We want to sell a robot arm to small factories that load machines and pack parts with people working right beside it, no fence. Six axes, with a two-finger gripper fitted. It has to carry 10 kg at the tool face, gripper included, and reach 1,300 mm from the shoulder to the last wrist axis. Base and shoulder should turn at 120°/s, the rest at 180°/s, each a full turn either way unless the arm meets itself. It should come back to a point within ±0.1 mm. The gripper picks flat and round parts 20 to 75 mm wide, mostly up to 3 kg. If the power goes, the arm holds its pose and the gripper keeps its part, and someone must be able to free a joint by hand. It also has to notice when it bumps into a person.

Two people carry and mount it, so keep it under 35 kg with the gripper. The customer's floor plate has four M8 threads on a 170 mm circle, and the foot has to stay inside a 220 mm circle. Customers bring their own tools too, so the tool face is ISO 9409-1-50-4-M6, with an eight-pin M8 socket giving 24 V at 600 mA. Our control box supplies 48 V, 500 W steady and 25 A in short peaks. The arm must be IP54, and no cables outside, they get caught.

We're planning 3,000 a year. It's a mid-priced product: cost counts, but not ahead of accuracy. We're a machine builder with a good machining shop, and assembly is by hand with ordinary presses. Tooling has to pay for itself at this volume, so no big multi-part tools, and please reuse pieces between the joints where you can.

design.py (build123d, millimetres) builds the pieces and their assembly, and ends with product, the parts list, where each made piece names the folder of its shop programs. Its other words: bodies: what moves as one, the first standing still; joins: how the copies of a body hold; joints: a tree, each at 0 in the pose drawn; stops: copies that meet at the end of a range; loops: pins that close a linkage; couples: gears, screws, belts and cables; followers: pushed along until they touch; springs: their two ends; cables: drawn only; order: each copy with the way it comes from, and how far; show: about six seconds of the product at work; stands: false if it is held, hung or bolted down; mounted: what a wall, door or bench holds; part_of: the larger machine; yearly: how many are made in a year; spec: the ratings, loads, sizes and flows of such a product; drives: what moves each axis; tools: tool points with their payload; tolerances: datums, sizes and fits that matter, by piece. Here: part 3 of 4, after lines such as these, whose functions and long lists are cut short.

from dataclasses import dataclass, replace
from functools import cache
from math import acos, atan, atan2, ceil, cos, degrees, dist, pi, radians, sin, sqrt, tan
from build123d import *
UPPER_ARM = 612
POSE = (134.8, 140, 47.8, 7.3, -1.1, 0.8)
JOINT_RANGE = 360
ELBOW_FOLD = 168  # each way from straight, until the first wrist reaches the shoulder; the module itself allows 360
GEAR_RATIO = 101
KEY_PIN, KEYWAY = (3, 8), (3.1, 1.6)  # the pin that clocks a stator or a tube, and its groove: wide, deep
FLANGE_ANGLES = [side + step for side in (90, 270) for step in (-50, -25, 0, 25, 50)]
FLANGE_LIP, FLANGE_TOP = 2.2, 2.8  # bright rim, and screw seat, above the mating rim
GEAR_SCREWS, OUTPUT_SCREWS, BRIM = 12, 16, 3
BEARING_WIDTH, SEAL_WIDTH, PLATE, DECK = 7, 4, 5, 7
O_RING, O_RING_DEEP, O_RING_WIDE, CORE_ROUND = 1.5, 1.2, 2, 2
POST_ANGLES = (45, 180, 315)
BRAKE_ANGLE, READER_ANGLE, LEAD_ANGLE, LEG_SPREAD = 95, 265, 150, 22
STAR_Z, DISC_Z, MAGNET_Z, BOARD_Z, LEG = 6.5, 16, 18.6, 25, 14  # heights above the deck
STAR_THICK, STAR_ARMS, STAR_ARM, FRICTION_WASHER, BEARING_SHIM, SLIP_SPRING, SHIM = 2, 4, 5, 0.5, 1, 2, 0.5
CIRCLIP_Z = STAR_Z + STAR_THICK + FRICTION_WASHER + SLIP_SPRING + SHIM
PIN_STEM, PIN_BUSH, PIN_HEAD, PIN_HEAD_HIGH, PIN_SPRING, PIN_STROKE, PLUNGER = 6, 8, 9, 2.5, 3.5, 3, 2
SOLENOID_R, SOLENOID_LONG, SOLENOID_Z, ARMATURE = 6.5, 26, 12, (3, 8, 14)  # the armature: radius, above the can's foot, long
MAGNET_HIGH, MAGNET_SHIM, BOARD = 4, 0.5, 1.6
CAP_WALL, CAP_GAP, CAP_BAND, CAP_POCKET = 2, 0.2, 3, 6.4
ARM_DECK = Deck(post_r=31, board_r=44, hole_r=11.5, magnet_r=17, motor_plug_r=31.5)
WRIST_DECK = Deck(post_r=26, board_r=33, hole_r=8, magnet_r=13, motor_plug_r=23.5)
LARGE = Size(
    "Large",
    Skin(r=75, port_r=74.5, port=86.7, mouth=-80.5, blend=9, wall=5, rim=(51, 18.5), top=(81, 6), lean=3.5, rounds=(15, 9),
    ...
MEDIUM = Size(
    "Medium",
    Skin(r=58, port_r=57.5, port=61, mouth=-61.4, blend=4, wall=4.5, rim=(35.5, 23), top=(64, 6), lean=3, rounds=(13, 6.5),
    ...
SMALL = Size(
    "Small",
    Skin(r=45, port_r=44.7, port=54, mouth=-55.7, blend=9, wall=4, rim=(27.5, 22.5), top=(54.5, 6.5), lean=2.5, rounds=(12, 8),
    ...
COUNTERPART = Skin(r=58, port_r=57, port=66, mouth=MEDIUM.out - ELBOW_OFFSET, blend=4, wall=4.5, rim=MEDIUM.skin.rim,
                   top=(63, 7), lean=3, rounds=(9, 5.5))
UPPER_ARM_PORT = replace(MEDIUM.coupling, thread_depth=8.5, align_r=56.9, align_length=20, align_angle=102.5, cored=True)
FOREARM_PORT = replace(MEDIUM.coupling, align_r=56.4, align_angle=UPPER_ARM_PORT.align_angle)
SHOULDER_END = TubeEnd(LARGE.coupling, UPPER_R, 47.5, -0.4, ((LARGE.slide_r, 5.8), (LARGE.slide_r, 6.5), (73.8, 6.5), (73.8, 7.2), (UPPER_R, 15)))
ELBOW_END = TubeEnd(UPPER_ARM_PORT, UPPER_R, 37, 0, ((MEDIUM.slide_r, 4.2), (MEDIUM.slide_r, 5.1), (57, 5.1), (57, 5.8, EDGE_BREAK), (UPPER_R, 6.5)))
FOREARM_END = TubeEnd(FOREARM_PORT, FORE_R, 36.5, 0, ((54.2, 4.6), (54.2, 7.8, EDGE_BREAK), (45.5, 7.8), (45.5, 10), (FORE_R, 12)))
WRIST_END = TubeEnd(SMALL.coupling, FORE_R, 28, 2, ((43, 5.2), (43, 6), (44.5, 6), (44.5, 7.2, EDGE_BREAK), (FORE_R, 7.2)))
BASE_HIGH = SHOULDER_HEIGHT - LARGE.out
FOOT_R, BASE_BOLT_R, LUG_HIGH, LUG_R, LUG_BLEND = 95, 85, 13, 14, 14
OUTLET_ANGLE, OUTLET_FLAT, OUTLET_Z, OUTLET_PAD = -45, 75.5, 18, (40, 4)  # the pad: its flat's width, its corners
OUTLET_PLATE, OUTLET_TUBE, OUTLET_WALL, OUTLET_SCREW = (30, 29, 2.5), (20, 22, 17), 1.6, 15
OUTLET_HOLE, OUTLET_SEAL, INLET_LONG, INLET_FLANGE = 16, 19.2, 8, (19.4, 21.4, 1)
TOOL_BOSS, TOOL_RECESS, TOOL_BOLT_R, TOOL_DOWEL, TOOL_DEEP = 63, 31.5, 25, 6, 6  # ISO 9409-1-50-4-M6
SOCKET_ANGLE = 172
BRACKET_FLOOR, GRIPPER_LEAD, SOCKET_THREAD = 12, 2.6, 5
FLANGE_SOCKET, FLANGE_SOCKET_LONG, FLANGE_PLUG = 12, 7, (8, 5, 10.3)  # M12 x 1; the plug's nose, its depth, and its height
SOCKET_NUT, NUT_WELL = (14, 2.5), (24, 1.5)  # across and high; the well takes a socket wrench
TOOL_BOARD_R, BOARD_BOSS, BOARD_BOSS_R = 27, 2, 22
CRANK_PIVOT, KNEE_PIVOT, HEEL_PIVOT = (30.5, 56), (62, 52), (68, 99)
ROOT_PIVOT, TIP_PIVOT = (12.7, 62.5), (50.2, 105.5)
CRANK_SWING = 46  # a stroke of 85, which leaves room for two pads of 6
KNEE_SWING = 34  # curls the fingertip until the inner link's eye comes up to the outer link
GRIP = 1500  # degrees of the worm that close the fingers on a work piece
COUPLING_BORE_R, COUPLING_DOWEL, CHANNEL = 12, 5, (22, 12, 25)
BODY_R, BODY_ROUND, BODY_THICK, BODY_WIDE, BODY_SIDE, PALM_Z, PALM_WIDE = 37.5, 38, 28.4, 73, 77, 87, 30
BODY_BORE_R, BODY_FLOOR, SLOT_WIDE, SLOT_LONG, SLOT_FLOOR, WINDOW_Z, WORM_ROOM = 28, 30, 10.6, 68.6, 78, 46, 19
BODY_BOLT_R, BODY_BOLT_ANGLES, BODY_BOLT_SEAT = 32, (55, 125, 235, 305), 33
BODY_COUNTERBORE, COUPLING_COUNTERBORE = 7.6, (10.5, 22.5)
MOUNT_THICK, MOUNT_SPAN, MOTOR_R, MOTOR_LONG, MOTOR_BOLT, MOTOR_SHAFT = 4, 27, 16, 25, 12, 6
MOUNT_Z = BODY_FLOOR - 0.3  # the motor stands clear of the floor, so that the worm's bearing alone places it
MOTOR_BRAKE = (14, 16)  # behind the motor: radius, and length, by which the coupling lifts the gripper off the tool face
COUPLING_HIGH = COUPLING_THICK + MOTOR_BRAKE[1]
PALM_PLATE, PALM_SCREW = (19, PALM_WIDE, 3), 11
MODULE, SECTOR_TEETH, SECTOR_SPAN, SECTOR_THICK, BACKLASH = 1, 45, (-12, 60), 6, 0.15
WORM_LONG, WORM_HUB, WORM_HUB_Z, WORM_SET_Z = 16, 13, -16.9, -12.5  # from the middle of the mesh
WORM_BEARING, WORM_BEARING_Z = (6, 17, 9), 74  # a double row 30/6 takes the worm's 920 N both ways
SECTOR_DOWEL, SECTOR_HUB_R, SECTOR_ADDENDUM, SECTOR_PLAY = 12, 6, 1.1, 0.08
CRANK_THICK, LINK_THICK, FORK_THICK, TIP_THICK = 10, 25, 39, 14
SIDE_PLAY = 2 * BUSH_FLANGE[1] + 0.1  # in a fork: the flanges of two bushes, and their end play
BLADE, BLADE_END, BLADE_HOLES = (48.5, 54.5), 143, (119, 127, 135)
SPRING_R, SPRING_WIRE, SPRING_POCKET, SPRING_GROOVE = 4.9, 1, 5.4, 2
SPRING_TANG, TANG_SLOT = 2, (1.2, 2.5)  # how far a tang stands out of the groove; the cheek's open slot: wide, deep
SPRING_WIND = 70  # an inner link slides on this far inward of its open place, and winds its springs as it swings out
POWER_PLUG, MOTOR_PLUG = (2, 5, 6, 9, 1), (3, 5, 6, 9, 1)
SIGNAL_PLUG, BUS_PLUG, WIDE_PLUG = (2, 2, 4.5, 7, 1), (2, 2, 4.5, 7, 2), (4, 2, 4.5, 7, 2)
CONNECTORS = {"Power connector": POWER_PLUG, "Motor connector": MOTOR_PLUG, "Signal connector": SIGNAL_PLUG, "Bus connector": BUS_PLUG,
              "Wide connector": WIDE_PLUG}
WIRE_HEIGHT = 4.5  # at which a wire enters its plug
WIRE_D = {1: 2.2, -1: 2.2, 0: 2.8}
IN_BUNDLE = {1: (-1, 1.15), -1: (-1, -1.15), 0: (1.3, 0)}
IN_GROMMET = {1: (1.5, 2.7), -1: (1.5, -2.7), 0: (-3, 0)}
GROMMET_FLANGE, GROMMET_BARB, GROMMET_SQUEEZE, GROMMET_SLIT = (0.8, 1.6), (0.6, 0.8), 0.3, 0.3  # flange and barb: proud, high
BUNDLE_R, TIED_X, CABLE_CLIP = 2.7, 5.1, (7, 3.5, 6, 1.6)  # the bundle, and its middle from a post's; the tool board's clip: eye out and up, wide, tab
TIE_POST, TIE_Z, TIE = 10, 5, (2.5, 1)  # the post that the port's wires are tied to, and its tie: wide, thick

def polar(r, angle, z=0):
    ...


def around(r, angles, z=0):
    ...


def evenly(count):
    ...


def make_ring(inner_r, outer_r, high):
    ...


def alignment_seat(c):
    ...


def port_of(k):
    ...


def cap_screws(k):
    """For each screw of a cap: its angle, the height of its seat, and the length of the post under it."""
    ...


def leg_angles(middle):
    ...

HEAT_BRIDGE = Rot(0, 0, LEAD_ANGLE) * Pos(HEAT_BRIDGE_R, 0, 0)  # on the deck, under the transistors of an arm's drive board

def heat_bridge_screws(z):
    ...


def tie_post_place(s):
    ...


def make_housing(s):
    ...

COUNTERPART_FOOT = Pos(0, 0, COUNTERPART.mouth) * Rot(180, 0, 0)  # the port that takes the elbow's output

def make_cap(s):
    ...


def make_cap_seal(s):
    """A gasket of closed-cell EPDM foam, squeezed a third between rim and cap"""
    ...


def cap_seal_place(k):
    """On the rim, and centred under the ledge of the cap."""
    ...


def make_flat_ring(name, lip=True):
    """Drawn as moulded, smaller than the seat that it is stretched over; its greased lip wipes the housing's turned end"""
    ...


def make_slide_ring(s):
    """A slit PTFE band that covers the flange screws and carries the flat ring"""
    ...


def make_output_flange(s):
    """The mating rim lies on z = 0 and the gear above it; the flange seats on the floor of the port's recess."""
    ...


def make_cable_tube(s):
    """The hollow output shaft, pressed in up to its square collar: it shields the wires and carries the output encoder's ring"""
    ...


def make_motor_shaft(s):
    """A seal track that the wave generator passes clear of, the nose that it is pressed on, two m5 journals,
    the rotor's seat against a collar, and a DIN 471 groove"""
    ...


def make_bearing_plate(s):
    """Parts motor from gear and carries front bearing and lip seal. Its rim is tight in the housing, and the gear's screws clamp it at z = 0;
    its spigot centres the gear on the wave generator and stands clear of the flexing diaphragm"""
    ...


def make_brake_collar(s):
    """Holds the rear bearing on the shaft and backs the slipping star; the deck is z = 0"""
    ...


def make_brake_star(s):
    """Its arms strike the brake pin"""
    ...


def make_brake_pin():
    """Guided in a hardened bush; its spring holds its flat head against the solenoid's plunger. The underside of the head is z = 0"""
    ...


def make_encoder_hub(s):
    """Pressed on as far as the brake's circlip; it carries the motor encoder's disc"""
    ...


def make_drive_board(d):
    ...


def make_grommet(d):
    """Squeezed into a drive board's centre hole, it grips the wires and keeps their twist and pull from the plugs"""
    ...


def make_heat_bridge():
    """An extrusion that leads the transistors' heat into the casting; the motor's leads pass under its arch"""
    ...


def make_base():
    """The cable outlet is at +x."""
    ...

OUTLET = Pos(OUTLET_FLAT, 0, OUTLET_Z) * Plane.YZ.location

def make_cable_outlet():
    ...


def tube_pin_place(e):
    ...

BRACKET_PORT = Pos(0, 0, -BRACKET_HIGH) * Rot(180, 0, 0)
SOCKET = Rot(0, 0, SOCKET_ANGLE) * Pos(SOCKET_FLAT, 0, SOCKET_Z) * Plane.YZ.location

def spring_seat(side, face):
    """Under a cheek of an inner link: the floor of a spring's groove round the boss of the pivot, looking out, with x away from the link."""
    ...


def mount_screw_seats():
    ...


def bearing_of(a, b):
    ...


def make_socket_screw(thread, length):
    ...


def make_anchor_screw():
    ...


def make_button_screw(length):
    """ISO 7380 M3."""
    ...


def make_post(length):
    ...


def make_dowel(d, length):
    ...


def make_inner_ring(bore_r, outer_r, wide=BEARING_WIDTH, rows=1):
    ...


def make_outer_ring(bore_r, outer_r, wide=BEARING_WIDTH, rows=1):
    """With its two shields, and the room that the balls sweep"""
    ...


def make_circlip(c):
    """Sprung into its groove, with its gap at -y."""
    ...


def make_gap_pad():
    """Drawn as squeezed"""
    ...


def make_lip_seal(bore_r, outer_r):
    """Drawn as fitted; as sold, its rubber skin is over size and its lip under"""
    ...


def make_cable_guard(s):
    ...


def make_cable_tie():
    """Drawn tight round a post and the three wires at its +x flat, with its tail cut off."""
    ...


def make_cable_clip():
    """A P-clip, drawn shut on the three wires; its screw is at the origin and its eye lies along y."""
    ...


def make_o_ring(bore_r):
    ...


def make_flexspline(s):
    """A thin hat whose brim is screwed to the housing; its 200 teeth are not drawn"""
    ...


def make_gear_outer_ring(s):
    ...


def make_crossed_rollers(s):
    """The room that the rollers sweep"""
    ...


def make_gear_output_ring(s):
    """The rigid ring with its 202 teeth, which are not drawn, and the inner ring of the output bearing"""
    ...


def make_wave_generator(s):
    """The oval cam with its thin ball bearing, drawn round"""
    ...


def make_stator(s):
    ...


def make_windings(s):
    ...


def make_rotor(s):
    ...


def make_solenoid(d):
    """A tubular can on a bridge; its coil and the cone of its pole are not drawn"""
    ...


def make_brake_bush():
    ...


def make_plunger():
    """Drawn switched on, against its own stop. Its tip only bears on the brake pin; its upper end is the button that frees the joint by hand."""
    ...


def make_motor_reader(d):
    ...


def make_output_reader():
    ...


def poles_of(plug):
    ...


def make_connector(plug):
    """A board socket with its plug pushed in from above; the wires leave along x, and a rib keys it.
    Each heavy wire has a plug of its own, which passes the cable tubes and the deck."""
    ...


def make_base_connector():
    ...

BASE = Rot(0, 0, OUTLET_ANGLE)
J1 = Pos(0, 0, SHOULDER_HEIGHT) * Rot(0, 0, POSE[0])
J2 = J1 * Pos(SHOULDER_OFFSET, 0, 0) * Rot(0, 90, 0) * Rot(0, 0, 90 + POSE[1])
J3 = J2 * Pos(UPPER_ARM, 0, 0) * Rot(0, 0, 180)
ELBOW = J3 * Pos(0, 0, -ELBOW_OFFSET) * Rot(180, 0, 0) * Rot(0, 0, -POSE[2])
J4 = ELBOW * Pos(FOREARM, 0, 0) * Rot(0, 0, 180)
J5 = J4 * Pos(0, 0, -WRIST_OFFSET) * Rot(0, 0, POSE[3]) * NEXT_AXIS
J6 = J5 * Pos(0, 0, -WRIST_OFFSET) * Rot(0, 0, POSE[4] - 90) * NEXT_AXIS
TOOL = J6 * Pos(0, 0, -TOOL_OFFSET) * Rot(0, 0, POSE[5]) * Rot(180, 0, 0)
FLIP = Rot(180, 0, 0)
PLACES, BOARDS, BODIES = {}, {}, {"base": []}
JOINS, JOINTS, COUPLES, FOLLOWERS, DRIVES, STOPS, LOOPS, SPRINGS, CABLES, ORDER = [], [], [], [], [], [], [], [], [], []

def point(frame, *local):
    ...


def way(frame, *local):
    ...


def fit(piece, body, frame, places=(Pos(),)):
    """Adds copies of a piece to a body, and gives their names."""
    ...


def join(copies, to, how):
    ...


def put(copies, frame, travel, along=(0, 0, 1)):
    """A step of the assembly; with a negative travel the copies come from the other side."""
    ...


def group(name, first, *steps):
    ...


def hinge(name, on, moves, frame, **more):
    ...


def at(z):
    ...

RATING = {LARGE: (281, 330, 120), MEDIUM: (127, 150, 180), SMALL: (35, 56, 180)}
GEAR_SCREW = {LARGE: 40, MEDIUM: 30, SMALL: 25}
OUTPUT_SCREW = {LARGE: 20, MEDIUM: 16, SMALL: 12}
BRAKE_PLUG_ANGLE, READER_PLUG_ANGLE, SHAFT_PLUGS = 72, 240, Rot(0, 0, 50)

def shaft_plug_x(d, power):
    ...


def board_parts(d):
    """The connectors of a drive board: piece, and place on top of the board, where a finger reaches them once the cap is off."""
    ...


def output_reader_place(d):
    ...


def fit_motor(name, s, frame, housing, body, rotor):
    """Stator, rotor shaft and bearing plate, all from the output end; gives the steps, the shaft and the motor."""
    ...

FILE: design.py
def fit_brake(name, s, deck, housing, shaft, body, rotor):
    """The slipping star on the shaft, and the sprung pin that a solenoid holds clear of it; gives the steps of each, and the encoder's hub."""
    size, d, catch = s.name + " ", s.layout, name + " brake pin"
    kind, at_pin = "Wrist" if d is WRIST_DECK else "Arm", deck * around(d.pin_r, [BRAKE_ANGLE])[0]
    collar = join(fit(size + "brake collar", rotor, deck), shaft, "press")
    washers = fit(size + "friction washer", rotor, deck, at(STAR_Z - FRICTION_WASHER) + at(STAR_Z + STAR_THICK))
    star = fit(size + "brake star", name + " star", deck, around(0, [BRAKE_ANGLE], STAR_Z))
    wave = fit(size + "brake wave washer", rotor, deck, at(STAR_Z + STAR_THICK + FRICTION_WASHER))
    shim = fit(size + "brake shim", rotor, deck, at(CIRCLIP_Z - SHIM))
    clip = fit(size + "circlip", rotor, deck, at(CIRCLIP_Z))
    hub = join(fit(size + "encoder hub", rotor, deck), shaft, "press")
    bush = join(fit("Brake bush", body, at_pin, at(-DECK)), housing, "press")
    spring = fit("Brake spring", body, at_pin)
    pin = fit("Brake pin", catch, at_pin, at(PIN_SPRING))
    plunger = fit(kind + " solenoid plunger", name + " plunger", at_pin)
    solenoid = fit(kind + " solenoid", body, deck, [Rot(0, 0, BRAKE_ANGLE)])
    screws = fit("Deck screw", body, deck, around(d.post_r, leg_angles(BRAKE_ANGLE), LEG))
    hinge(name + " brake slip", rotor, name + " star", deck, holds_by=washers[1:] + star)
    for joint, moves in ((name + " brake", name + " plunger"), (catch, catch)):
        JOINTS.append({"name": joint, "type": "slide", "on": body, "moves": moves, "at": point(at_pin, 0, 0, 0),
                       "axis": way(deck, 0, 0, 1), "range": [0, PIN_STROKE]})
    FOLLOWERS.append({"joint": catch, "between": pin + plunger, "toward": 1})
    STOPS.extend({"joint": name + " brake", "at": end, "between": plunger + solenoid} for end in (0, PIN_STROKE))
    SPRINGS.append({"copy": spring[0], "from": [body, point(at_pin, 0, 0, 0)], "to": [catch, point(at_pin, 0, 0, PIN_SPRING)]})
    # At 12 V the coil has 670 ampere-turns, and starts its stroke with 2.3 N cold and 1.4 N at 100 C, against 0.6 N of spring.
    # After 0.2 s the board chops it to 40 %, 1.5 W, which holds with 3 N against 1.1. The motor first turns the star off the pin.
    DRIVES.append({"joint": name + " brake", "by": solenoid + plunger, "rated": 1.4, "peak": 2.3, "speed": 150})
    on_shaft = [collar, washers[:1], star, washers[1:], wave, shim, clip, hub]
    on_deck = [bush, spring, group(name + " solenoid", solenoid + plunger, put(pin, deck, -10)), screws]
    return [put(copies, deck, 80) for copies in on_shaft], [put(copies, deck, 80) for copies in on_deck], hub


def fit_heat_bridge(frame, body):
    heat_bridge = fit("Heat bridge", body, frame)
    return [heat_bridge, fit("Deck screw", body, frame, heat_bridge_screws(LEG)), join(fit("Gap pad", body, frame, at(BOARD_Z)), heat_bridge, "glue")]


def fit_electronics(name, s, frame, hub, tube, body, rotor, output):
    """Both encoders, and the drive board on its posts."""
    size, d, deck = s.name + " ", s.layout, frame * Pos(0, 0, s.deck)
    kind, on_posts = "Wrist" if d is WRIST_DECK else "Arm", deck * Pos(0, 0, BOARD_Z)
    board = BOARDS[name] = fit(kind + " drive board", body, on_posts)
    parts = [*board_parts(d).values(), ("Output encoder reader", output_reader_place(d))]
    soldered = [put(join(fit(piece, body, on_posts * place), board, "solder"), on_posts * place, 10) for piece, place in parts]
    cooling = fit_heat_bridge(deck * HEAT_BRIDGE, body) if d is ARM_DECK else []  # a wrist's bridge loses under 1 W
    return [put(copies, deck, 80) for copies in (
        *cooling,
        join(fit(size + "encoder disc", rotor, deck, at(DISC_Z)), hub, "glue"),
        fit(kind + " encoder reader", body, deck, [Rot(0, 0, READER_ANGLE)]),
        fit("Deck screw", body, deck, around(d.post_r, leg_angles(READER_ANGLE), LEG)),
        fit(size + "magnet shim", output, deck, at(MAGNET_Z - MAGNET_SHIM)),
        join(fit(size + "magnet ring", output, deck, at(MAGNET_Z)), tube, "glue"),
        join(fit(size + "cable guard", output, frame, at(s.tube_top)), tube, "glue"),
        fit(f"Post {BOARD_Z}", body, deck, around(d.post_r, POST_ANGLES)),
        group(name + " board", board, *soldered),
        fit("Board screw", body, on_posts, around(d.post_r, POST_ANGLES, BOARD)))]

def fit_module(name, s, frame, port, body, output, housing_moves=False):
    """A whole joint but for its cap; its output flange stands on port. Gives the name of its group."""
    size, rotor = s.name + " ", name + " rotor"
    turning = port * Pos(0, 0, s.out)
    middle, half = (180 - POSE[2], ELBOW_FOLD) if s is MEDIUM else (0, JOINT_RANGE)
    hinge(name, *((output, body) if housing_moves else (body, output)), frame, range=[round(middle - half), round(middle + half)])
    hinge(rotor, body, rotor, frame)
    housing = fit(size + "housing", body, frame)
    (*steps, plate), shaft, motor = fit_motor(name, s, frame, housing, body, rotor)
    spline = fit(size + "flexspline", body, frame)
    cam = join(fit(size + "wave generator", rotor, frame), shaft, "press")
    ring = fit(size + "gear output ring", output, turning)
    gear = spline + cam + ring + fit(size + "gear outer ring", body, frame) + fit(size + "crossed rollers", body, frame)
    flange = fit(size + "output flange", output, port)
    tube = join(fit(size + "cable tube", output, turning), flange, "press")
    seal = join(fit(size + "output seal", output, port, at(s.hub + 1 - SEAL_WIDTH)), flange, "press")
    face_seal = fit(size + "flange O ring", output, port, at(s.hub - O_RING_DEEP / 2))
    guard = join(fit(size + "cable guard", output, frame, [Pos(0, 0, s.tube_low) * FLIP]), tube, "glue")
    clutch, catch, hub = fit_brake(name, s, frame * Pos(0, 0, s.deck), housing, shaft, body, rotor)
    # Collar and hub are pressed on before the plate shuts the motor, with the rotor's collar on a sleeve anvil that is guided in the gear's seat
    # and centres the shaft; the wave generator follows with the shaft's rear end on an anvil. No bearing feels it.
    steps += [
        *clutch, plate, put(fit(size + "gear O ring", body, frame, at(s.seat - O_RING_DEEP / 2)), frame, -60), put(gear, frame, -60),
        put(fit(size + "gear screw", body, frame, [p * FLIP for p in around(s.gear_bolt_r, evenly(GEAR_SCREWS), s.seat - s.gear_grip)]), frame, -60),
        put(group(name + " output", flange, put(seal, frame, 10), put(tube, frame, 25), put(guard, frame, -15),
                  put(face_seal, frame, 140)), frame, -150),
        put(fit(size + "output screw", output, port, [p * FLIP for p in around(s.output_bolt_r, evenly(OUTPUT_SCREWS), s.hub - s.web)]), frame, -35)]
    ratio, driven = (-GEAR_RATIO, spline) if housing_moves else (GEAR_RATIO, ring)
    COUPLES.append({"follows": rotor, "drive": name, "ratio": ratio, "between": cam + driven, "unit": True})
    DRIVES.append({"joint": name, "by": motor, **dict(zip(("rated", "peak", "speed"), RATING[s])), "brake": True})
    post = fit(f"Post {TIE_POST}", body, frame * tie_post_place(s))
    tie = join(fit("Cable tie", body, frame * tie_post_place(s), at(TIE_Z)), post, "tie")
    return group(name + " joint", housing, *steps, *catch, put(post, frame, 80), {"put": tie, "in_place": "tied"},
                 *fit_electronics(name, s, frame, hub, tube, body, rotor, output))


def mate(c, port, body, screw, seat, comes, port_comes=False):
    """Closes a keyhole connection. What comes is the flange's side or, with its screws started, the port's."""
    screws = fit(screw, body, port, around(c.bolt_r, FLANGE_ANGLES, seat))
    if port_comes:
        comes = group(screws[0] + " port", comes, put(screws, port, 25))
    else:
        ORDER.append(put(screws, port, 25))
    twist = {"at": point(port, 0, 0, 0), "axis": way(port, 0, 0, 1), "angle": c.twist if port_comes else -c.twist}
    ORDER.append({**put(comes, port, -25 if port_comes else 25), "turn": twist})
    ORDER.append(put(fit(f"Alignment screw {c.align_length}", body, port * alignment_seat(c)), port * alignment_seat(c), 25))


def cover_seam(size, port, body):
    slide = fit(size + " slide ring", body, port)
    flat = join(fit(size + " flat ring", body, port), slide, "press")
    # The flat ring is endless: it waits on the housing while the joint is screwed on, and is then stretched over the seam
    ORDER.extend([{"put": slide, "in_place": "wound"}, {"put": flat, "in_place": "opened"}])


def fit_tube(name, body, first, second):
    """A tube with its two bonded flanges, each given as piece, end and port; their pins run in the tube's one keyway."""
    _, end, port = first
    tube, flanges, steps = fit(name + " tube", body, port, at(end.shoulder)), [], []
    for piece, end, port in (first, second):
        flange = join(fit(piece, body, port), tube, "glue")
        pin = join(fit("Key pin", body, port * tube_pin_place(end)), flange, "press")
        steps.append(put(group(piece, flange, put(pin, port, 12, (1, 0, 0))), port, -30))
        flanges += flange
    return group(name, tube, *steps), flanges


def fit_cap(s, frame, body, board):
    k, size = s.skin, s.name + " "
    posts = [fit(f"Post {post}", body, frame, around(k.screw_r, [angle], seat - CAP_WALL - post))[0] for angle, seat, post in cap_screws(k)]
    seats = [Pos(polar(k.screw_r, angle, seat)) for angle, seat, _ in cap_screws(k)]
    seal = fit(size + "cap seal", body, frame * cap_seal_place(k))
    grommet = fit("Wrist grommet" if s.layout is WRIST_DECK else "Arm grommet", body, frame * SHAFT_PLUGS, at(s.deck + BOARD_Z))
    ORDER.extend(put(copies, frame, 70) for copies in (
        join(grommet, board, "press"), posts, seal, fit(size + "cap", body, frame), fit("Cap screw", body, frame, seats)))


BASE_PORT, TOOL_PORT, ELBOW_FOOT = BASE * Pos(0, 0, BASE_HIGH) * Rot(0, 0, 180), TOOL * BRACKET_PORT, ELBOW * COUNTERPART_FOOT
BASE_GROMMET = BASE * Pos(LARGE.coupling.bore_r + 1, 0, OUTLET_Z) * Rot(0, -90, 0)  # in the outlet's hole, from inside
PORT_1, PORT_2, PORT_3, ELBOW_PORT = J1 * port_of(LARGE.skin), J2 * port_of(LARGE.skin), J3 * port_of(MEDIUM.skin), ELBOW * port_of(COUNTERPART)
PORT_4, PORT_5, PORT_6 = [frame * port_of(SMALL.skin) for frame in (J4, J5, J6)]
MODULES = {  # size, frame, the port under its output flange, the body of its housing and that of its output
    "base": (LARGE, J1, BASE_PORT, "turret", "base"),
    "shoulder": (LARGE, J2, PORT_1, "upper arm", "turret"),
    "elbow": (MEDIUM, J3, ELBOW_FOOT, "upper arm", "forearm"),
    "wrist 1": (SMALL, J4, PORT_5, "forearm", "inner wrist"),
    "wrist 2": (SMALL, J5, PORT_6, "inner wrist", "outer wrist"),
    "wrist 3": (SMALL, J6, TOOL_PORT, "outer wrist", "hand"),
}
TOOL_BOARD = TOOL * Pos(0, 0, -BRACKET_FLOOR) * FLIP * Pos(0, 0, BOARD_BOSS)
TOOL_BOARD_PARTS = {
    "power": ("Power connector", Rot(0, 0, 90) * Pos(-13.3, 0, BOARD)),
    "bus": ("Bus connector", around(16, [315], BOARD)[0]),
    "gripper": ("Wide connector", Pos(11, 0, BOARD)),
    "socket": ("Wide connector", around(18.5, [-SOCKET_ANGLE], BOARD)[0]),
}
BOARD_BOSSES = around(BOARD_BOSS_R, (90, 270))


def fit_arm():
    module = {name: fit_module(name, *row, housing_moves=row[0] is LARGE) for name, row in MODULES.items()}
    outlet = group("outlet", fit("Cable outlet", "base", BASE * OUTLET), put(fit("Base connector", "base", BASE * OUTLET), BASE * OUTLET, -20))
    base = fit("Base", "base", BASE)
    ORDER.extend([
        {"put": base}, put(join(fit("Wrist grommet", "base", BASE_GROMMET), base, "press"), BASE_GROMMET, 20),
        put(fit("Connector O ring", "base", BASE * OUTLET, at(-O_RING_DEEP / 2)), BASE * OUTLET, 20),
        put(outlet, BASE * OUTLET, 20),
        put(fit("Cap screw", "base", BASE * OUTLET, around(OUTLET_SCREW, (0, 180), OUTLET_PLATE[2])), BASE * OUTLET, 25),
        put(fit("Base screw", "base", BASE, around(BASE_BOLT_R, evenly(4), LUG_HIGH)), BASE, 40)])
    upper, _ = fit_tube("Upper arm", "upper arm", ("Shoulder flange", SHOULDER_END, PORT_2), ("Elbow flange", ELBOW_END, PORT_3))
    fore, fore_flanges = fit_tube("Forearm", "forearm", ("Forearm flange", FOREARM_END, ELBOW_PORT), ("Wrist flange", WRIST_END, PORT_4))
    counterpart = fit("Elbow counterpart", "forearm", ELBOW)
    mate(LARGE.coupling, BASE_PORT, "base", "Large flange screw", FLANGE_TOP, module["base"])
    mate(LARGE.coupling, PORT_1, "turret", "Large flange screw", FLANGE_TOP, module["shoulder"])
    mate(LARGE.coupling, PORT_2, "upper arm", "Large tube screw", SHOULDER_END.plate, upper)
    mate(UPPER_ARM_PORT, PORT_3, "upper arm", "Medium tube screw", ELBOW_END.plate, module["elbow"], port_comes=True)
    mate(MEDIUM.coupling, ELBOW_FOOT, "forearm", "Medium flange screw", FLANGE_TOP, counterpart, port_comes=True)
    mate(FOREARM_PORT, ELBOW_PORT, "forearm", "Medium tube screw", FOREARM_END.plate, fore)
    mate(SMALL.coupling, PORT_4, "forearm", "Small flange screw", WRIST_END.plate, module["wrist 1"], port_comes=True)
    mate(SMALL.coupling, PORT_5, "inner wrist", "Small flange screw", FLANGE_TOP, module["wrist 2"], port_comes=True)
    mate(SMALL.coupling, PORT_6, "outer wrist", "Small flange screw", FLANGE_TOP, module["wrist 3"], port_comes=True)
    mate(SMALL.coupling, TOOL_PORT, "hand", "Small flange screw", FLANGE_TOP, fit_tool_bracket(), port_comes=True)
    for name, (s, frame, port, body, output) in MODULES.items():
        cover_seam(s.name, port * Pos(0, 0, FLANGE_LIP), output)
        fit_cap(s, frame, body, BOARDS[name])
    for s, port, end in ((LARGE, PORT_2, SHOULDER_END), (MEDIUM, PORT_3, ELBOW_END)):  # on the collar, with the lip against the port
        cover_seam(s.name, port * Pos(0, 0, end.collar[1][1]) * FLIP, "upper arm")
    seams = (("Forearm flat ring", "forearm", ELBOW_PORT), ("Wrist flat ring", "forearm", PORT_4))
    for seam, flange in zip(seams, fore_flanges):  # endless, and stretched on from the tube
        ORDER.append({"put": join(fit(*seam), [flange], "press"), "in_place": "opened"})
    ORDER.append(put(fit("Medium cap seal", "forearm", ELBOW * cap_seal_place(COUNTERPART)), ELBOW, 20))
    ORDER.append(put(join(fit("Elbow lid", "forearm", ELBOW), counterpart, "snap"), ELBOW, 20))


def fit_round_board(piece, frame, parts):
    board = fit(piece, "hand", frame)
    soldered = [put(join(fit(part, "hand", frame * place), board, "solder"), frame * place, 10) for part, place in parts.values()]
    return group(piece, board, *soldered)


def fit_tool_bracket():
    bracket = fit("Tool bracket", "hand", TOOL)
    inside = [fit("Socket nut", "hand", TOOL * Pos(0, 0, NUT_WELL[1] - BRACKET_FLOOR) * FLIP),
              fit_round_board("Tool board", TOOL_BOARD, TOOL_BOARD_PARTS), fit("Board screw", "hand", TOOL_BOARD * BOARD_BOSSES[1], at(BOARD)),
              fit("Cable clip", "hand", TOOL_BOARD * BOARD_BOSSES[0], at(BOARD)),
              fit("Cap screw", "hand", TOOL_BOARD * BOARD_BOSSES[0], at(BOARD + CABLE_CLIP[3]))]
    return group("tool bracket", bracket, put(fit("Tool socket", "hand", TOOL * SOCKET), TOOL * SOCKET, 15),
                 put(fit("Socket cap", "hand", TOOL * SOCKET), TOOL * SOCKET, 15), put(fit("Flange socket", "hand", TOOL, at(-TOOL_DEEP)), TOOL, 20),
                 *[put(copies, TOOL, -30) for copies in inside])


# ---------------------------------------------------------------- gripper
GRIPPER = TOOL * Pos(0, 0, MOTOR_BRAKE[1])
GRIPPER_BOARD = GRIPPER * Pos(0, 0, BODY_FLOOR - BOARD_BOSS) * Rot(0, 0, 90) * FLIP
GRIPPER_BOARD_PARTS = {
    "supply": ("Wide connector", around(BOARD_BOSS_R - 0.3, [235], BOARD)[0] * Rot(0, 0, 90)),
    "motor": ("Wide connector", around(BOARD_BOSS_R + 1, [50], BOARD)[0]),
    "encoder": ("Wide connector", around(BOARD_BOSS_R + 1, [120], BOARD)[0]),
}


def fit_bushes(link, body, pivot, thick):
    """The steps that press a flanged bush into each side of an eye; with a negative thickness, into the cheeks of a fork from inside."""
    seats = [pivot * side * Pos(0, 0, thick / 2) for side in (Pos(), FLIP)]
    return [put(join(fit("Pivot bush", body, seat), link, "press"), seat, 8) for seat in seats]


def fit_finger(side, turn, body):
    """A five-bar finger; two springs hold its knee on a stop, so that it closes as a parallelogram until the inner link meets the work."""
    plane, hand = GRIPPER * Rot(0, 0, turn) * Plane.YZ.location, 1 if turn == 0 else -1
    crank, outer, tip, inner = [f"{side} {link}" for link in ("crank", "outer link", "fingertip", "inner link")]
    link = lambda a, b: plane * Pos(a) * Rot(0, 0, bearing_of(a, b))
    across = lambda pivot, x: GRIPPER * Pos(x, hand * pivot[0], pivot[1]) * Rot(0, -90, 0)
    arm = fit("Crank", crank, link(CRANK_PIVOT, KNEE_PIVOT))
    sector = fit(side.title() + " sector", crank, plane * Pos(CRANK_PIVOT))
    dowel = join(fit("Sector dowel", crank, link(CRANK_PIVOT, KNEE_PIVOT), [Pos(SECTOR_DOWEL, 0, -CRANK_THICK / 2)]), arm, "press")
    bush = join(fit("Crank bush", crank, plane * Pos(CRANK_PIVOT)), arm, "press")
    fingertip = fit("Fingertip", tip, plane * Pos(TIP_PIVOT))
    pad = join(fit("Finger pad", tip, plane * Pos(BLADE[0], BLADE_END)), fingertip, "glue")
    outer_link, inner_link = fit("Outer link", outer, link(KNEE_PIVOT, HEEL_PIVOT)), fit("Inner link", inner, link(ROOT_PIVOT, TIP_PIVOT))
    pins = join(fit("Pivot pin", outer, Pos(), [across(p, -LINK_THICK / 2) for p in (KNEE_PIVOT, HEEL_PIVOT)]), outer_link, "press")
    pins += join(fit("Pivot pin", inner, across(TIP_PIVOT, -LINK_THICK / 2)), inner_link, "press")
    roots = join(fit("Root dowel", "hand", Pos(), [across(ROOT_PIVOT, FORK_THICK / 2), across(ROOT_PIVOT, -FORK_THICK / 2) * FLIP]), body, "press")
    springs = []
    for face in (1, -1):
        seat = GRIPPER * spring_seat(hand, face)
        spring = fit("Left wound finger spring" if hand == face else "Right wound finger spring", "hand", seat)  # opening winds it tighter
        SPRINGS.append({"copy": spring[0], "from": ["hand", point(seat, SPRING_R, 0, -SPRING_TANG)],
                        "to": [inner, point(seat, SPRING_R, 0, SPRING_POCKET + SPRING_TANG)]})
        springs.append(put(spring, seat, 15))
    hinge(crank, "hand", crank, plane * Pos(CRANK_PIVOT))
    hinge(side + " knee", crank, outer, plane * Pos(KNEE_PIVOT), range=[-KNEE_SWING, 0], after={"grip": GRIP})
    hinge(side + " heel", outer, tip, plane * Pos(HEEL_PIVOT))
    hinge(side + " root", "hand", inner, plane * Pos(ROOT_PIVOT))
    LOOPS.append({"between": [tip, inner], "at": point(plane, *TIP_PIVOT, 0), "axis": way(plane, 0, 0, 1)})
    STOPS.append({"joint": side + " knee", "at": 0, "between": arm + outer_link})
    COUPLES.append({"follows": crank, "drive": "grip", "ratio": 1 / SECTOR_TEETH, "between": sector + ["Worm-1"]})
    outward, root = (1, 0, 0), link(ROOT_PIVOT, TIP_PIVOT)
    # Once the bush holds crank and sector on one axis, a jig clocks them and the dowel's hole is reamed through both; they stay a pair.
    bushed_crank = group(crank, arm, put(sector, plane, -30, outward), put(bush, plane, 15), put(dowel, plane, 15),
                         *fit_bushes(arm, crank, plane * Pos(KNEE_PIVOT), CRANK_THICK))
    bushed_link = group(inner, inner_link, *fit_bushes(inner_link, inner, root, -BODY_THICK - SIDE_PLAY))
    bushed_tip = group(tip, fingertip, *[step for pivot in (TIP_PIVOT, HEEL_PIVOT) for step in fit_bushes(fingertip, tip, plane * Pos(pivot), TIP_THICK)],
                       put(pad, plane, -20, outward))
    wind = {"at": point(root, 0, 0, 0), "axis": way(root, 0, 0, 1), "angle": SPRING_WIND}
    return [
        put(bushed_crank, plane, 50, outward),
        put(join(fit("Crank dowel", "hand", across(CRANK_PIVOT, 13.5)), body, "press"), TOOL, 30, outward),
        *springs, {**put(bushed_link, root * Rot(0, 0, SPRING_WIND), 50, outward), "turn": wind},
        put(roots[:1], TOOL, 20, outward), put(roots[1:], TOOL, -20, outward),
        put(outer_link, plane, 30, outward), put(bushed_tip, TOOL, 30), put(pins, TOOL, -35, outward)]


def fit_gripper():
    on_axis = GRIPPER * Rot(0, 0, 90)
    hinge("grip", "hand", "worm", GRIPPER * Pos(0, 0, CRANK_PIVOT[1]), range=[0, CRANK_SWING * SECTOR_TEETH])
    body, mount = fit("Gripper body", "hand", GRIPPER), fit("Motor mount", "hand", GRIPPER)
    motor = fit("Gripper motor", "hand", GRIPPER, at(MOUNT_Z)) + fit("Gripper motor shaft", "worm", on_axis, at(MOUNT_Z))
    worm = fit("Worm", "worm", on_axis, at(CRANK_PIVOT[1]))
    set_screw = on_axis * Pos(MOTOR_SHAFT / 2 + 3.5, 0, CRANK_PIVOT[1] + WORM_SET_Z) * Rot(0, 90, 0)
    # The board goes over the motor from its face, so that it never passes the leads, and is plugged in before both go into the body.
    board = fit_round_board("Gripper board", GRIPPER_BOARD, GRIPPER_BOARD_PARTS)
    drive = group("gripper drive", motor, put(board, TOOL, 35), put(mount, TOOL, 30),
                  put(fit("Motor screw", "hand", GRIPPER, around(MOTOR_BOLT, (90, 270), MOUNT_Z + MOUNT_THICK)), TOOL, 20),
                  put(worm, TOOL, 20), put(fit("Set screw", "worm", set_screw), set_screw, 6))
    bearing = join(fit("Worm bearing inner ring", "worm", GRIPPER, at(WORM_BEARING_Z)), worm, "press")
    bearing += fit("Worm bearing outer ring", "hand", GRIPPER, at(WORM_BEARING_Z))
    screws = fit("Motor screw", "hand", GRIPPER, mount_screw_seats())
    # The gripper is built whole on the bench. The body screws go in before the fingers, which keep them captive, and are driven with the fingers
    # wound shut. The palm plate follows the inner links, which swing through its place; the mount's screws are tightened once it clamps the bearing.
    # A stud in the worm's end thread and a sleeve draw the bearing onto its journal, so that no force reaches the motor.
    gripper = group(
        "gripper", body, put(drive, TOOL, -90), put(bearing, TOOL, 20),
        put(fit("Worm screw", "worm", GRIPPER, at(WORM_BEARING_Z + WORM_BEARING[2])), TOOL, 20),
        put(screws[:2], TOOL, 30, (1, 0, 0)), put(screws[2:], TOOL, -30, (1, 0, 0)),
        put(fit("Board screw", "hand", GRIPPER_BOARD * Pos(0, 0, BOARD), BOARD_BOSSES), TOOL, -30),
        put(fit("Body screw", "hand", GRIPPER, around(BODY_BOLT_R, BODY_BOLT_ANGLES, BODY_BOLT_SEAT)), TOOL, 35),
        *fit_finger("right", 0, body), *fit_finger("left", 180, body),
        put(fit("Palm plate", "hand", GRIPPER, at(PALM_Z)), TOOL, 60),
        put(fit("Palm screw", "hand", GRIPPER, around(PALM_SCREW, (90, 270), PALM_Z + PALM_PLATE[2])), TOOL, 60))
    coupling = fit("Gripper coupling", "hand", TOOL)
    dowel = join(fit("Tool dowel", "hand", TOOL, [Pos(TOOL_BOLT_R, 0, -COUPLING_DOWEL - 0.5)]), coupling, "press")
    ORDER.extend(put(copies, TOOL, 45) for copies in (
        group("coupling", coupling, put(dowel, TOOL, -15)),
        fit("Coupling screw", "hand", TOOL, around(TOOL_BOLT_R, evenly(4), COUPLING_HIGH - COUPLING_COUNTERBORE[1])),
        fit("Flange plug", "hand", TOOL, at(-TOOL_DEEP)), gripper))
    # Greased, the worm has a friction of 0.08 and works at 42 %: at peak each finger presses with 240 N when open and 185 N when
    # nearly shut, and the sectors' flanks bear 400 MPa. The fingers could close at 150 mm a second, but are kept slower.
    DRIVES.append({"joint": "grip", "by": motor, "rated": 0.44, "peak": 1.1, "speed": 3400, "brake": True})


# ---------------------------------------------------------------- wiring
# All three lines are fine-stranded robot wire with an elastomer jacket, made for torsion.
LINES = {1: "red tpe", -1: "black tpe", 0: "grey tpe"}
BEND = 10.5  # of the bundle's middle
SPARE_R = {LARGE: 19, SMALL: 12.5}  # of the spare turn in a port that carries the next joint
X, Y, Z = Vector(1, 0, 0), Vector(0, 1, 0), Vector(0, 0, 1)


def route(body, frame, *stations):
    return [[body, point(frame, *spot), way(frame, *heading)] for spot, heading in stations]


def backward(stations):
    return [[body, spot, [-v for v in heading]] for body, spot, heading in stations[::-1]]


def wire(finish, d, stations):
    CABLES.append({"d": d, "finish": finish, "through": stations})


def plug_face(plug):
    return plug[2] / 2 - 0.4


def bundle(body, frame, lane, *stations):
    """One wire's way along the middle of the bundle; each station also gives the side that the grey cable lies on."""
    out, aside = IN_BUNDLE[lane]
    return route(body, frame, *[(Vector(spot) + up * out + up.cross(Vector(heading).normalized()) * aside, Vector(heading).normalized())
                                for spot, heading, up in stations])


def spare_turn(start, heading, inward, rise, up):
    """Stations of one loose turn after start, round start + inward, that ends rise further on."""
    r, stations = inward.length, []
    for angle in range(45, 361, 45):
        c, s, share = cos(radians(angle)), sin(radians(angle)), angle / 360
        stations.append((Vector(start) + inward * (1 - c) + heading * r * s + rise * share ** 2 * (3 - 2 * share),
                         inward * s + heading * r * c + rise * 3 * share * (1 - share) / pi, up))
    return stations


def down_shaft(name, lane):
    """From the top of its plug in an arch to the grommet in the board, and down the cable tube, where the wire is free to twist."""
    s, frame, _, body, _ = MODULES[name]
    (x, y), plug, held = IN_GROMMET[lane], POWER_PLUG if lane else BUS_PLUG, BOARD + GROMMET_FLANGE[1]
    out, up = shaft_plug_x(s.layout, lane) - x, BOARD + plug[3] - held
    r = (out ** 2 + up ** 2) / (2 * out)
    return route(body, frame * SHAFT_PLUGS * Pos(0, 0, s.deck + BOARD_Z),
                 ((x + out, y, held + up), (-up / r, 0, out / r - 1)), ((x + r, y, held + abs(r)), X * (-r / abs(r))),
                 ((x, y, held), -Z), ((x, y, -BOARD_Z), -Z))


def out_of_port(name, lane, spare):
    """From the plug at the board's edge down to the tie on the deck, and out along the port's axis: into a tube,
    or by a spare turn, which winds and unwinds with the next joint, into that joint's cable tube."""
    s, frame, _, body, _ = MODULES[name]
    y, z, tied = {1: 7, -1: 2, 0: -5.5}[lane], s.deck + BOARD_Z + BOARD + WIRE_HEIGHT, tie_post_place(s).position + (TIED_X, 0, TIE_Z)
    plug, drop = s.layout.board_r - 4.4, max(s.layout.board_r + 4.4, tied.X + IN_BUNDLE[lane][0])
    stations = [(tied, -Z, X)]
    if spare:
        r, rise = SPARE_R[s], 2 * BUNDLE_R + 0.6
        stations += [((tied.X, 0, BEND), -Z, X)] * (tied.Z > BEND)
        stations += spare_turn((tied.X, 0, BEND), -Z, Y * r, X * rise, X)
        stations += [((tied.X + rise + BEND, 0, 0), X, Z), ((s.skin.port + 15, 0, 0), X, Z)]
    else:
        stations += [((tied.X, 0, 2), -Z, X), ((tied.X + BEND, 0, 2 - BEND), X, Z), ((s.skin.port + 50, 0, 0), X, Z)]
    gathered = route(body, frame, ((plug, y, z), X), ((drop, y * (1 - (drop - plug) / 30), z - drop + plug), (0, -0.05 * y, -1)))
    return gathered + bundle(body, frame, lane, *stations)


def in_base(lane):
    """From the connector through the grommet, and by a spare turn over the floor up into the first joint."""
    (x, y), r, low = IN_GROMMET[lane], 25, OUTLET_Z - 2 * BUNDLE_R - 0.6
    held = route("base", BASE_GROMMET, *[((x, y, z), Z) for z in (LARGE.coupling.bore_r + 1 - OUTLET_FLAT, BOARD + GROMMET_FLANGE[1])])
    return held + bundle("base", BASE, lane, ((BEND, 0, low), -X, -Z), *spare_turn((BEND, 0, low), -X, Y * r, Z * (OUTLET_Z - low), -Z),
                         ((0, 0, OUTLET_Z + BEND), Z, -X), ((0, 0, BASE_HIGH + 5), Z, -X))


def in_elbow(lane):
    """By a spare turn in the counterpart into the forearm."""
    r = 20
    return bundle("forearm", ELBOW, lane, ((0, 0, COUNTERPART.mouth - 5), Z, Y), ((0, 0, -r), Z, Y), *spare_turn((0, 0, -r), Z, X * -r, Y * 7, Y),
                  ((r, 7, 0), X, Y), ((COUNTERPART.port + 50, 0, 0), X, Y))


def in_tool_bracket(lane):
    """Out of the last cable tube, by a spare turn round the tool board to its clip, and from there to the plugs."""
    r, high, low = BOARD_BOSS_R + CABLE_CLIP[0], 8.2, CABLE_CLIP[1]
    frame, out = TOOL_BOARD * Pos(0, 0, BOARD), Vector(polar(1, 60))
    rim = lambda angle, z, inset=0: (polar(r - inset, angle, z), polar(1, angle - 90), Z)
    stations = [(polar(-1, 60, 5.5 + BEND), -Z, out), (polar(BEND - 1, 60, 5.5), out, Z), rim(22, high - 1, 6),
                *[rim(angle, high) for angle in (-30, -70, -110, -150, -190)], rim(-250, low), rim(-270, low),
                *[rim(angle, low - 0.8) for angle in (60, 25, -10)]]
    piece, plug = TOOL_BOARD_PARTS["power" if lane else "bus"]
    side = -1 if lane else 1
    return (bundle("hand", frame, lane, *stations, *[rim(-50, low - 0.8)] * abs(lane))
            + route("hand", TOOL_BOARD * plug, ((side * plug_face(CONNECTORS[piece]), lane * POWER_PLUG[1] / 2, WIRE_HEIGHT), X * -side)))


def round_edge(body, deck, d, part, y):
    """From under a drive board round its edge into a plug on top."""
    (piece, place), r = board_parts(d)[part], BOARD + WIRE_HEIGHT
    edge = d.board_r + 3.6 - dist((0, 0), tuple(place.position)[:2])
    return route(body, deck * Pos(0, 0, BOARD_Z) * place, ((edge - r, y, -BOARD - r), X), ((edge, y, -BOARD), Z),
                 ((plug_face(CONNECTORS[piece]), y, WIRE_HEIGHT), -X))


def wire_module(name):
    s, frame, _, body, _ = MODULES[name]
    d, deck, under = s.layout, frame * Pos(0, 0, s.deck), BOARD_Z - BOARD - WIRE_HEIGHT
    for y, finish in zip(poles_of(MOTOR_PLUG), ("yellow ptfe", "blue ptfe", "white ptfe")):
        wire(finish, 2, route(body, deck * Rot(0, 0, LEAD_ANGLE), ((s.lead_r, y, s.stack_top + s.overhang - s.deck), Z), ((s.lead_r, y, -2), Z),
                              ((d.board_r + 3.6, y, LEG), Z)) + round_edge(body, deck, d, "motor", y)[1:])
    for pole, finish in ((1, "red pvc"), (-1, "black pvc")):
        wire(finish, 1, route(body, deck * Rot(0, 0, BRAKE_ANGLE), ((d.pin_r + pole, 0.1 - SOLENOID_R, under), -Y)) + round_edge(body, deck, d, "brake", pole))
    wire("grey pvc", 1.6, route(body, deck * Rot(0, 0, READER_ANGLE), ((d.disc_r + 4, -5, under), -Y)) + round_edge(body, deck, d, "encoder", 0))


def wire_arm():
    for lane, finish in LINES.items():
        for stations in (
                in_base(lane) + backward(down_shaft("base", lane)),
                out_of_port("base", lane, True) + backward(down_shaft("shoulder", lane)),
                out_of_port("shoulder", lane, False) + bundle("upper arm", J2, lane, ((UPPER_ARM / 2, 0, 0), X, Y))
                + backward(out_of_port("elbow", lane, False)),
                down_shaft("elbow", lane) + in_elbow(lane) + backward(out_of_port("wrist 1", lane, False)),
                down_shaft("wrist 1", lane) + backward(out_of_port("wrist 2", lane, True)),
                down_shaft("wrist 2", lane) + backward(out_of_port("wrist 3", lane, True)),
                down_shaft("wrist 3", lane) + in_tool_bracket(lane)):
            wire(finish, WIRE_D[lane], stations)
    for name in MODULES:
        wire_module(name)


def wire_hand():
    leave = lambda frame, side=1: route("hand", frame, ((side * plug_face(WIDE_PLUG), 0, WIRE_HEIGHT), X * side))
    wire("grey pvc", 2, leave(TOOL_BOARD * TOOL_BOARD_PARTS["socket"][1]) + route("hand", TOOL * SOCKET, ((0, 0, -SOCKET_THREAD), Z)))
    tail = route("hand", TOOL, ((0, 0, -TOOL_DEEP - FLANGE_SOCKET_LONG), Z))
    wire("grey pvc", GRIPPER_LEAD, leave(TOOL_BOARD * TOOL_BOARD_PARTS["gripper"][1], -1) + tail)
    channel = route("hand", TOOL, ((-FLANGE_SOCKET / 2, 0, 2.8), -X), ((-13, 0, 2.8), -X), ((-22, 0, 11), Z))
    channel += route("hand", GRIPPER, ((-22, -3, 10), (-0.3, -0.7, 0.65)))
    # A spare turn round the motor lets the lead be plugged in with the gripper held clear
    spare = route("hand", GRIPPER, *[(polar(22, angle, 13.5), polar(1, angle + 90)) for angle in range(225, 496, 45)])
    wire("grey pvc", GRIPPER_LEAD, channel + spare + backward(leave(GRIPPER_BOARD * GRIPPER_BOARD_PARTS["supply"][1])))
    for part, side in (("motor", -1), ("encoder", 1)):  # each lead runs a quarter of the way round the motor, which is slack to plug it in
        angle = bearing_of((0, 0), tuple(GRIPPER_BOARD_PARTS[part][1].position))
        top, frame = BOARD + WIDE_PLUG[3], GRIPPER_BOARD * Rot(0, 0, angle)
        wire("black pvc", 2, route("hand", frame, (polar(MOTOR_R, side * 90, top), polar(1, side * 40)),
                                   (polar(BOARD_BOSS_R, side * 35, top + 2.5), polar(1, side * -55)), ((BOARD_BOSS_R + 1, 0, top), (0, -side * 0.8, -0.6))))


fit_arm()
fit_gripper()
wire_arm()
wire_hand()


def copies(name, piece):
    return [place * piece for place in PLACES[name]]


if __name__ == "__main__":
    assembly = Compound(children=[
        *copies("Base", make_base()),  # Base
        *copies("Base screw", make_anchor_screw()),  # Base screw
        *copies("Cable outlet", make_cable_outlet()),  # Cable outlet
        *copies("Base connector", make_base_connector()),  # Base connector
        *copies("Connector O ring", make_o_ring(OUTLET_HOLE / 2)),  # Connector O ring
        *copies("Large housing", make_housing(LARGE)),  # Large housing
        *copies("Large cap", make_cap(LARGE)),  # Large cap
        *copies("Large cap seal", make_cap_seal(LARGE)),  # Large cap seal
        *copies("Large flat ring", make_flat_ring("Large")),  # Large flat ring
        *copies("Large slide ring", make_slide_ring(LARGE)),  # Large slide ring
        *copies("Large output flange", make_output_flange(LARGE)),  # Large output flange
        *copies("Large cable tube", make_cable_tube(LARGE)),  # Large cable tube
        *copies("Large motor shaft", make_motor_shaft(LARGE)),  # Large motor shaft
        *copies("Large bearing plate", make_bearing_plate(LARGE)),  # Large bearing plate

        *copies("Large brake collar", make_brake_collar(LARGE)),  # Large brake collar
        *copies("Large brake star", make_brake_star(LARGE)),  # Large brake star
        *copies("Large encoder hub", make_encoder_hub(LARGE)),  # Large encoder hub
        *copies("Large flexspline", make_flexspline(LARGE)),  # Large flexspline
        *copies("Large gear outer ring", make_gear_outer_ring(LARGE)),  # Large gear outer ring
        *copies("Large crossed rollers", make_crossed_rollers(LARGE)),  # Large crossed rollers
        *copies("Large gear output ring", make_gear_output_ring(LARGE)),  # Large gear output ring
        *copies("Large wave generator", make_wave_generator(LARGE)),  # Large wave generator
        *copies("Large stator", make_stator(LARGE)),  # Large stator
        *copies("Large windings", make_windings(LARGE)),  # Large windings
        *copies("Large rotor", make_rotor(LARGE)),  # Large rotor
        *copies("Large bearing inner ring", make_inner_ring(LARGE.journal_r, LARGE.bearing_r)),  # Large bearing inner ring
        *copies("Large bearing outer ring", make_outer_ring(LARGE.journal_r, LARGE.bearing_r)),  # Large bearing outer ring
        *copies("Large bearing shim", make_ring(LARGE.bearing_r - 2, LARGE.bearing_r - 0.1, BEARING_SHIM)),  # Large bearing shim
        *copies("Large brake wave washer", make_ring(LARGE.journal_r + 0.1, LARGE.journal_r + 4, SLIP_SPRING)),  # Large brake wave washer
        *copies("Large brake shim", make_ring(LARGE.journal_r + 0.05, LARGE.clip.shim_r, SHIM)),  # Large brake shim
        *copies("Large circlip", make_circlip(LARGE.clip)),  # Large circlip
        *copies("Large friction washer", make_ring(LARGE.journal_r + 0.1, LARGE.journal_r + 5, FRICTION_WASHER)),  # Large friction washer
        *copies("Large motor seal", make_lip_seal(LARGE.journal_r, LARGE.motor_seal_r)),  # Large motor seal
        *copies("Large output seal", make_lip_seal(LARGE.track_r, LARGE.output_seal_r)),  # Large output seal
        *copies("Large gear O ring", make_o_ring(LARGE.o_ring_r)),  # Large gear O ring
        *copies("Large flange O ring", make_o_ring(LARGE.face_seal_r)),  # Large flange O ring
        *copies("Large encoder disc", make_ring(LARGE.journal_r + 2.03, LARGE.layout.disc_r, 0.6)),  # Large encoder disc
        *copies("Large magnet ring", make_ring(LARGE.magnet_seat_r + 0.03, LARGE.layout.magnet_r, MAGNET_HIGH)),  # Large magnet ring
        *copies("Large magnet shim", make_ring(LARGE.magnet_seat_r + 0.03, LARGE.magnet_seat_r + 2, MAGNET_SHIM)),  # Large magnet shim
        *copies("Large cable guard", make_cable_guard(LARGE)),  # Large cable guard
        *copies("Large gear screw", make_socket_screw(LARGE.gear_thread, GEAR_SCREW[LARGE])),  # Large gear screw
        *copies("Large output screw", make_socket_screw(LARGE.gear_thread, OUTPUT_SCREW[LARGE])),  # Large output screw
        *copies("Medium housing", make_housing(MEDIUM)),  # Medium housing
        *copies("Medium cap", make_cap(MEDIUM)),  # Medium cap
        *copies("Medium cap seal", make_cap_seal(MEDIUM)),  # Medium cap seal
        *copies("Medium flat ring", make_flat_ring("Medium")),  # Medium flat ring
        *copies("Medium slide ring", make_slide_ring(MEDIUM)),  # Medium slide ring
        *copies("Medium output flange", make_output_flange(MEDIUM)),  # Medium output flange
        *copies("Medium cable tube", make_cable_tube(MEDIUM)),  # Medium cable tube
        *copies("Medium motor shaft", make_motor_shaft(MEDIUM)),  # Medium motor shaft
        *copies("Medium bearing plate", make_bearing_plate(MEDIUM)),  # Medium bearing plate
        *copies("Medium brake collar", make_brake_collar(MEDIUM)),  # Medium brake collar
        *copies("Medium brake star", make_brake_star(MEDIUM)),  # Medium brake star
        *copies("Medium encoder hub", make_encoder_hub(MEDIUM)),  # Medium encoder hub
        *copies("Medium flexspline", make_flexspline(MEDIUM)),  # Medium flexspline
        *copies("Medium gear outer ring", make_gear_outer_ring(MEDIUM)),  # Medium gear outer ring
        *copies("Medium crossed rollers", make_crossed_rollers(MEDIUM)),  # Medium crossed rollers
        *copies("Medium gear output ring", make_gear_output_ring(MEDIUM)),  # Medium gear output ring
        *copies("Medium wave generator", make_wave_generator(MEDIUM)),  # Medium wave generator
        *copies("Medium stator", make_stator(MEDIUM)),  # Medium stator
        *copies("Medium windings", make_windings(MEDIUM)),  # Medium windings
        *copies("Medium rotor", make_rotor(MEDIUM)),  # Medium rotor
        *copies("Medium bearing inner ring", make_inner_ring(MEDIUM.journal_r, MEDIUM.bearing_r)),  # Medium bearing inner ring
        *copies("Medium bearing outer ring", make_outer_ring(MEDIUM.journal_r, MEDIUM.bearing_r)),  # Medium bearing outer ring
        *copies("Medium bearing shim", make_ring(MEDIUM.bearing_r - 2, MEDIUM.bearing_r - 0.1, BEARING_SHIM)),  # Medium bearing shim
        *copies("Medium brake wave washer", make_ring(MEDIUM.journal_r + 0.1, MEDIUM.journal_r + 4, SLIP_SPRING)),  # Medium brake wave washer
        *copies("Medium brake shim", make_ring(MEDIUM.journal_r + 0.05, MEDIUM.clip.shim_r, SHIM)),  # Medium brake shim
        *copies("Medium circlip", make_circlip(MEDIUM.clip)),  # Medium circlip
        *copies("Medium friction washer", make_ring(MEDIUM.journal_r + 0.1, MEDIUM.journal_r + 5, FRICTION_WASHER)),  # Medium friction washer
        *copies("Medium motor seal", make_lip_seal(MEDIUM.journal_r, MEDIUM.motor_seal_r)),  # Medium motor seal
        *copies("Medium output seal", make_lip_seal(MEDIUM.track_r, MEDIUM.output_seal_r)),  # Medium output seal
        *copies("Medium gear O ring", make_o_ring(MEDIUM.o_ring_r)),  # Medium gear O ring
        *copies("Medium flange O ring", make_o_ring(MEDIUM.face_seal_r)),  # Medium flange O ring
        *copies("Medium encoder disc", make_ring(MEDIUM.journal_r + 2.03, MEDIUM.layout.disc_r, 0.6)),  # Medium encoder disc
        *copies("Medium magnet ring", make_ring(MEDIUM.magnet_seat_r + 0.03, MEDIUM.layout.magnet_r, MAGNET_HIGH)),  # Medium magnet ring
        *copies("Medium magnet shim", make_ring(MEDIUM.magnet_seat_r + 0.03, MEDIUM.magnet_seat_r + 2, MAGNET_SHIM)),  # Medium magnet shim
        *copies("Medium cable guard", make_cable_guard(MEDIUM)),  # Medium cable guard
        *copies("Medium gear screw", make_socket_screw(MEDIUM.gear_thread, GEAR_SCREW[MEDIUM])),  # Medium gear screw
        *copies("Medium output screw", make_socket_screw(MEDIUM.gear_thread, OUTPUT_SCREW[MEDIUM])),  # Medium output screw
        *copies("Small housing", make_housing(SMALL)),  # Small housing
        *copies("Small cap", make_cap(SMALL)),  # Small cap
        *copies("Small cap seal", make_cap_seal(SMALL)),  # Small cap seal
        *copies("Small flat ring", make_flat_ring("Small")),  # Small flat ring
        *copies("Small slide ring", make_slide_ring(SMALL)),  # Small slide ring
        *copies("Small output flange", make_output_flange(SMALL)),  # Small output flange
        *copies("Small cable tube", make_cable_tube(SMALL)),  # Small cable tube
        *copies("Small motor shaft", make_motor_shaft(SMALL)),  # Small motor shaft
        *copies("Small bearing plate", make_bearing_plate(SMALL)),  # Small bearing plate
        *copies("Small brake collar", make_brake_collar(SMALL)),  # Small brake collar
        *copies("Small brake star", make_brake_star(SMALL)),  # Small brake star
        *copies("Small encoder hub", make_encoder_hub(SMALL)),  # Small encoder hub
        *copies("Small flexspline", make_flexspline(SMALL)),  # Small flexspline
        *copies("Small gear outer ring", make_gear_outer_ring(SMALL)),  # Small gear outer ring
        *copies("Small crossed rollers", make_crossed_rollers(SMALL)),  # Small crossed rollers
        *copies("Small gear output ring", make_gear_output_ring(SMALL)),  # Small gear output ring
        *copies("Small wave generator", make_wave_generator(SMALL)),  # Small wave generator
        *copies("Small stator", make_stator(SMALL)),  # Small stator
        *copies("Small windings", make_windings(SMALL)),  # Small windings
        *copies("Small rotor", make_rotor(SMALL)),  # Small rotor
        *copies("Small bearing inner ring", make_inner_ring(SMALL.journal_r, SMALL.bearing_r)),  # Small bearing inner ring
        *copies("Small bearing outer ring", make_outer_ring(SMALL.journal_r, SMALL.bearing_r)),  # Small bearing outer ring
        *copies("Small bearing shim", make_ring(SMALL.bearing_r - 2, SMALL.bearing_r - 0.1, BEARING_SHIM)),  # Small bearing shim
        *copies("Small brake wave washer", make_ring(SMALL.journal_r + 0.1, SMALL.journal_r + 4, SLIP_SPRING)),  # Small brake wave washer
        *copies("Small brake shim", make_ring(SMALL.journal_r + 0.05, SMALL.clip.shim_r, SHIM)),  # Small brake shim
        *copies("Small circlip", make_circlip(SMALL.clip)),  # Small circlip
        *copies("Small friction washer", make_ring(SMALL.journal_r + 0.1, SMALL.journal_r + 5, FRICTION_WASHER)),  # Small friction washer
        *copies("Small motor seal", make_lip_seal(SMALL.journal_r, SMALL.motor_seal_r)),  # Small motor seal
        *copies("Small output seal", make_lip_seal(SMALL.track_r, SMALL.output_seal_r)),  # Small output seal
        *copies("Small gear O ring", make_o_ring(SMALL.o_ring_r)),  # Small gear O ring
        *copies("Small flange O ring", make_o_ring(SMALL.face_seal_r)),  # Small flange O ring
        *copies("Small encoder disc", make_ring(SMALL.journal_r + 2.03, SMALL.layout.disc_r, 0.6)),  # Small encoder disc
        *copies("Small magnet ring", make_ring(SMALL.magnet_seat_r + 0.03, SMALL.layout.magnet_r, MAGNET_HIGH)),  # Small magnet ring
        *copies("Small magnet shim", make_ring(SMALL.magnet_seat_r + 0.03, SMALL.magnet_seat_r + 2, MAGNET_SHIM)),  # Small magnet shim
        *copies("Small cable guard", make_cable_guard(SMALL)),  # Small cable guard
        *copies("Small gear screw", make_socket_screw(SMALL.gear_thread, GEAR_SCREW[SMALL])),  # Small gear screw
        *copies("Small output screw", make_socket_screw(SMALL.gear_thread, OUTPUT_SCREW[SMALL])),  # Small output screw
        *copies("Arm drive board", make_drive_board(ARM_DECK)),  # Arm drive board
        *copies("Arm solenoid", make_solenoid(ARM_DECK)),  # Arm solenoid
        *copies("Arm solenoid plunger", make_plunger()),  # Arm solenoid plunger
        *copies("Arm encoder reader", make_motor_reader(ARM_DECK)),  # Arm encoder reader
        *copies("Wrist drive board", make_drive_board(WRIST_DECK)),  # Wrist drive board
        *copies("Wrist solenoid", make_solenoid(WRIST_DECK)),  # Wrist solenoid
        *copies("Wrist solenoid plunger", make_plunger()),  # Wrist solenoid plunger
        *copies("Wrist encoder reader", make_motor_reader(WRIST_DECK)),  # Wrist encoder reader
        *copies("Brake pin", make_brake_pin()),  # Brake pin
        *copies("Brake bush", make_brake_bush()),  # Brake bush
        *copies("Brake spring", make_ring(3.4, 3.8, PIN_SPRING)),  # Brake spring
        *copies("Heat bridge", make_heat_bridge()),  # Heat bridge
        *copies("Arm grommet", make_grommet(ARM_DECK)),  # Arm grommet
        *copies("Wrist grommet", make_grommet(WRIST_DECK)),  # Wrist grommet
        *copies("Cable tie", make_cable_tie()),  # Cable tie
        *copies("Cable clip", make_cable_clip()),  # Cable clip
        *copies("Gap pad", make_gap_pad()),  # Gap pad
        *copies("Key pin", make_dowel(*KEY_PIN)),  # Key pin
        *copies("Output encoder reader", make_output_reader()),  # Output encoder reader
        *copies("Power connector", make_connector(POWER_PLUG)),  # Power connector
        *copies("Motor connector", make_connector(MOTOR_PLUG)),  # Motor connector
        *copies("Signal connector", make_connector(SIGNAL_PLUG)),  # Signal connector
        *copies("Bus connector", make_connector(BUS_PLUG)),  # Bus connector
        *copies("Wide connector", make_connector(WIDE_PLUG)),  # Wide connector
        *copies("Deck screw", make_socket_screw(3, 20)),  # Deck screw
        *copies("Board screw", make_button_screw(6)),  # Board screw
        *copies("Cap screw", make_button_screw(8)),  # Cap screw
        *copies("Alignment screw 20", make_button_screw(20)),  # Alignment screw 20
        *copies("Alignment screw 16", make_button_screw(16)),  # Alignment screw 16
        *copies("Alignment screw 12", make_button_screw(12)),  # Alignment screw 12
        *copies("Post 10", make_post(10)),  # Post 10
        *copies("Post 15", make_post(15)),  # Post 15
        *copies("Post 20", make_post(20)),  # Post 20
        *copies("Post 25", make_post(25)),  # Post 25
        *copies("Post 30", make_post(30)),  # Post 30
        *copies("Post 35", make_post(35)),  # Post 35
        *copies("Post 40", make_post(40)),  # Post 40
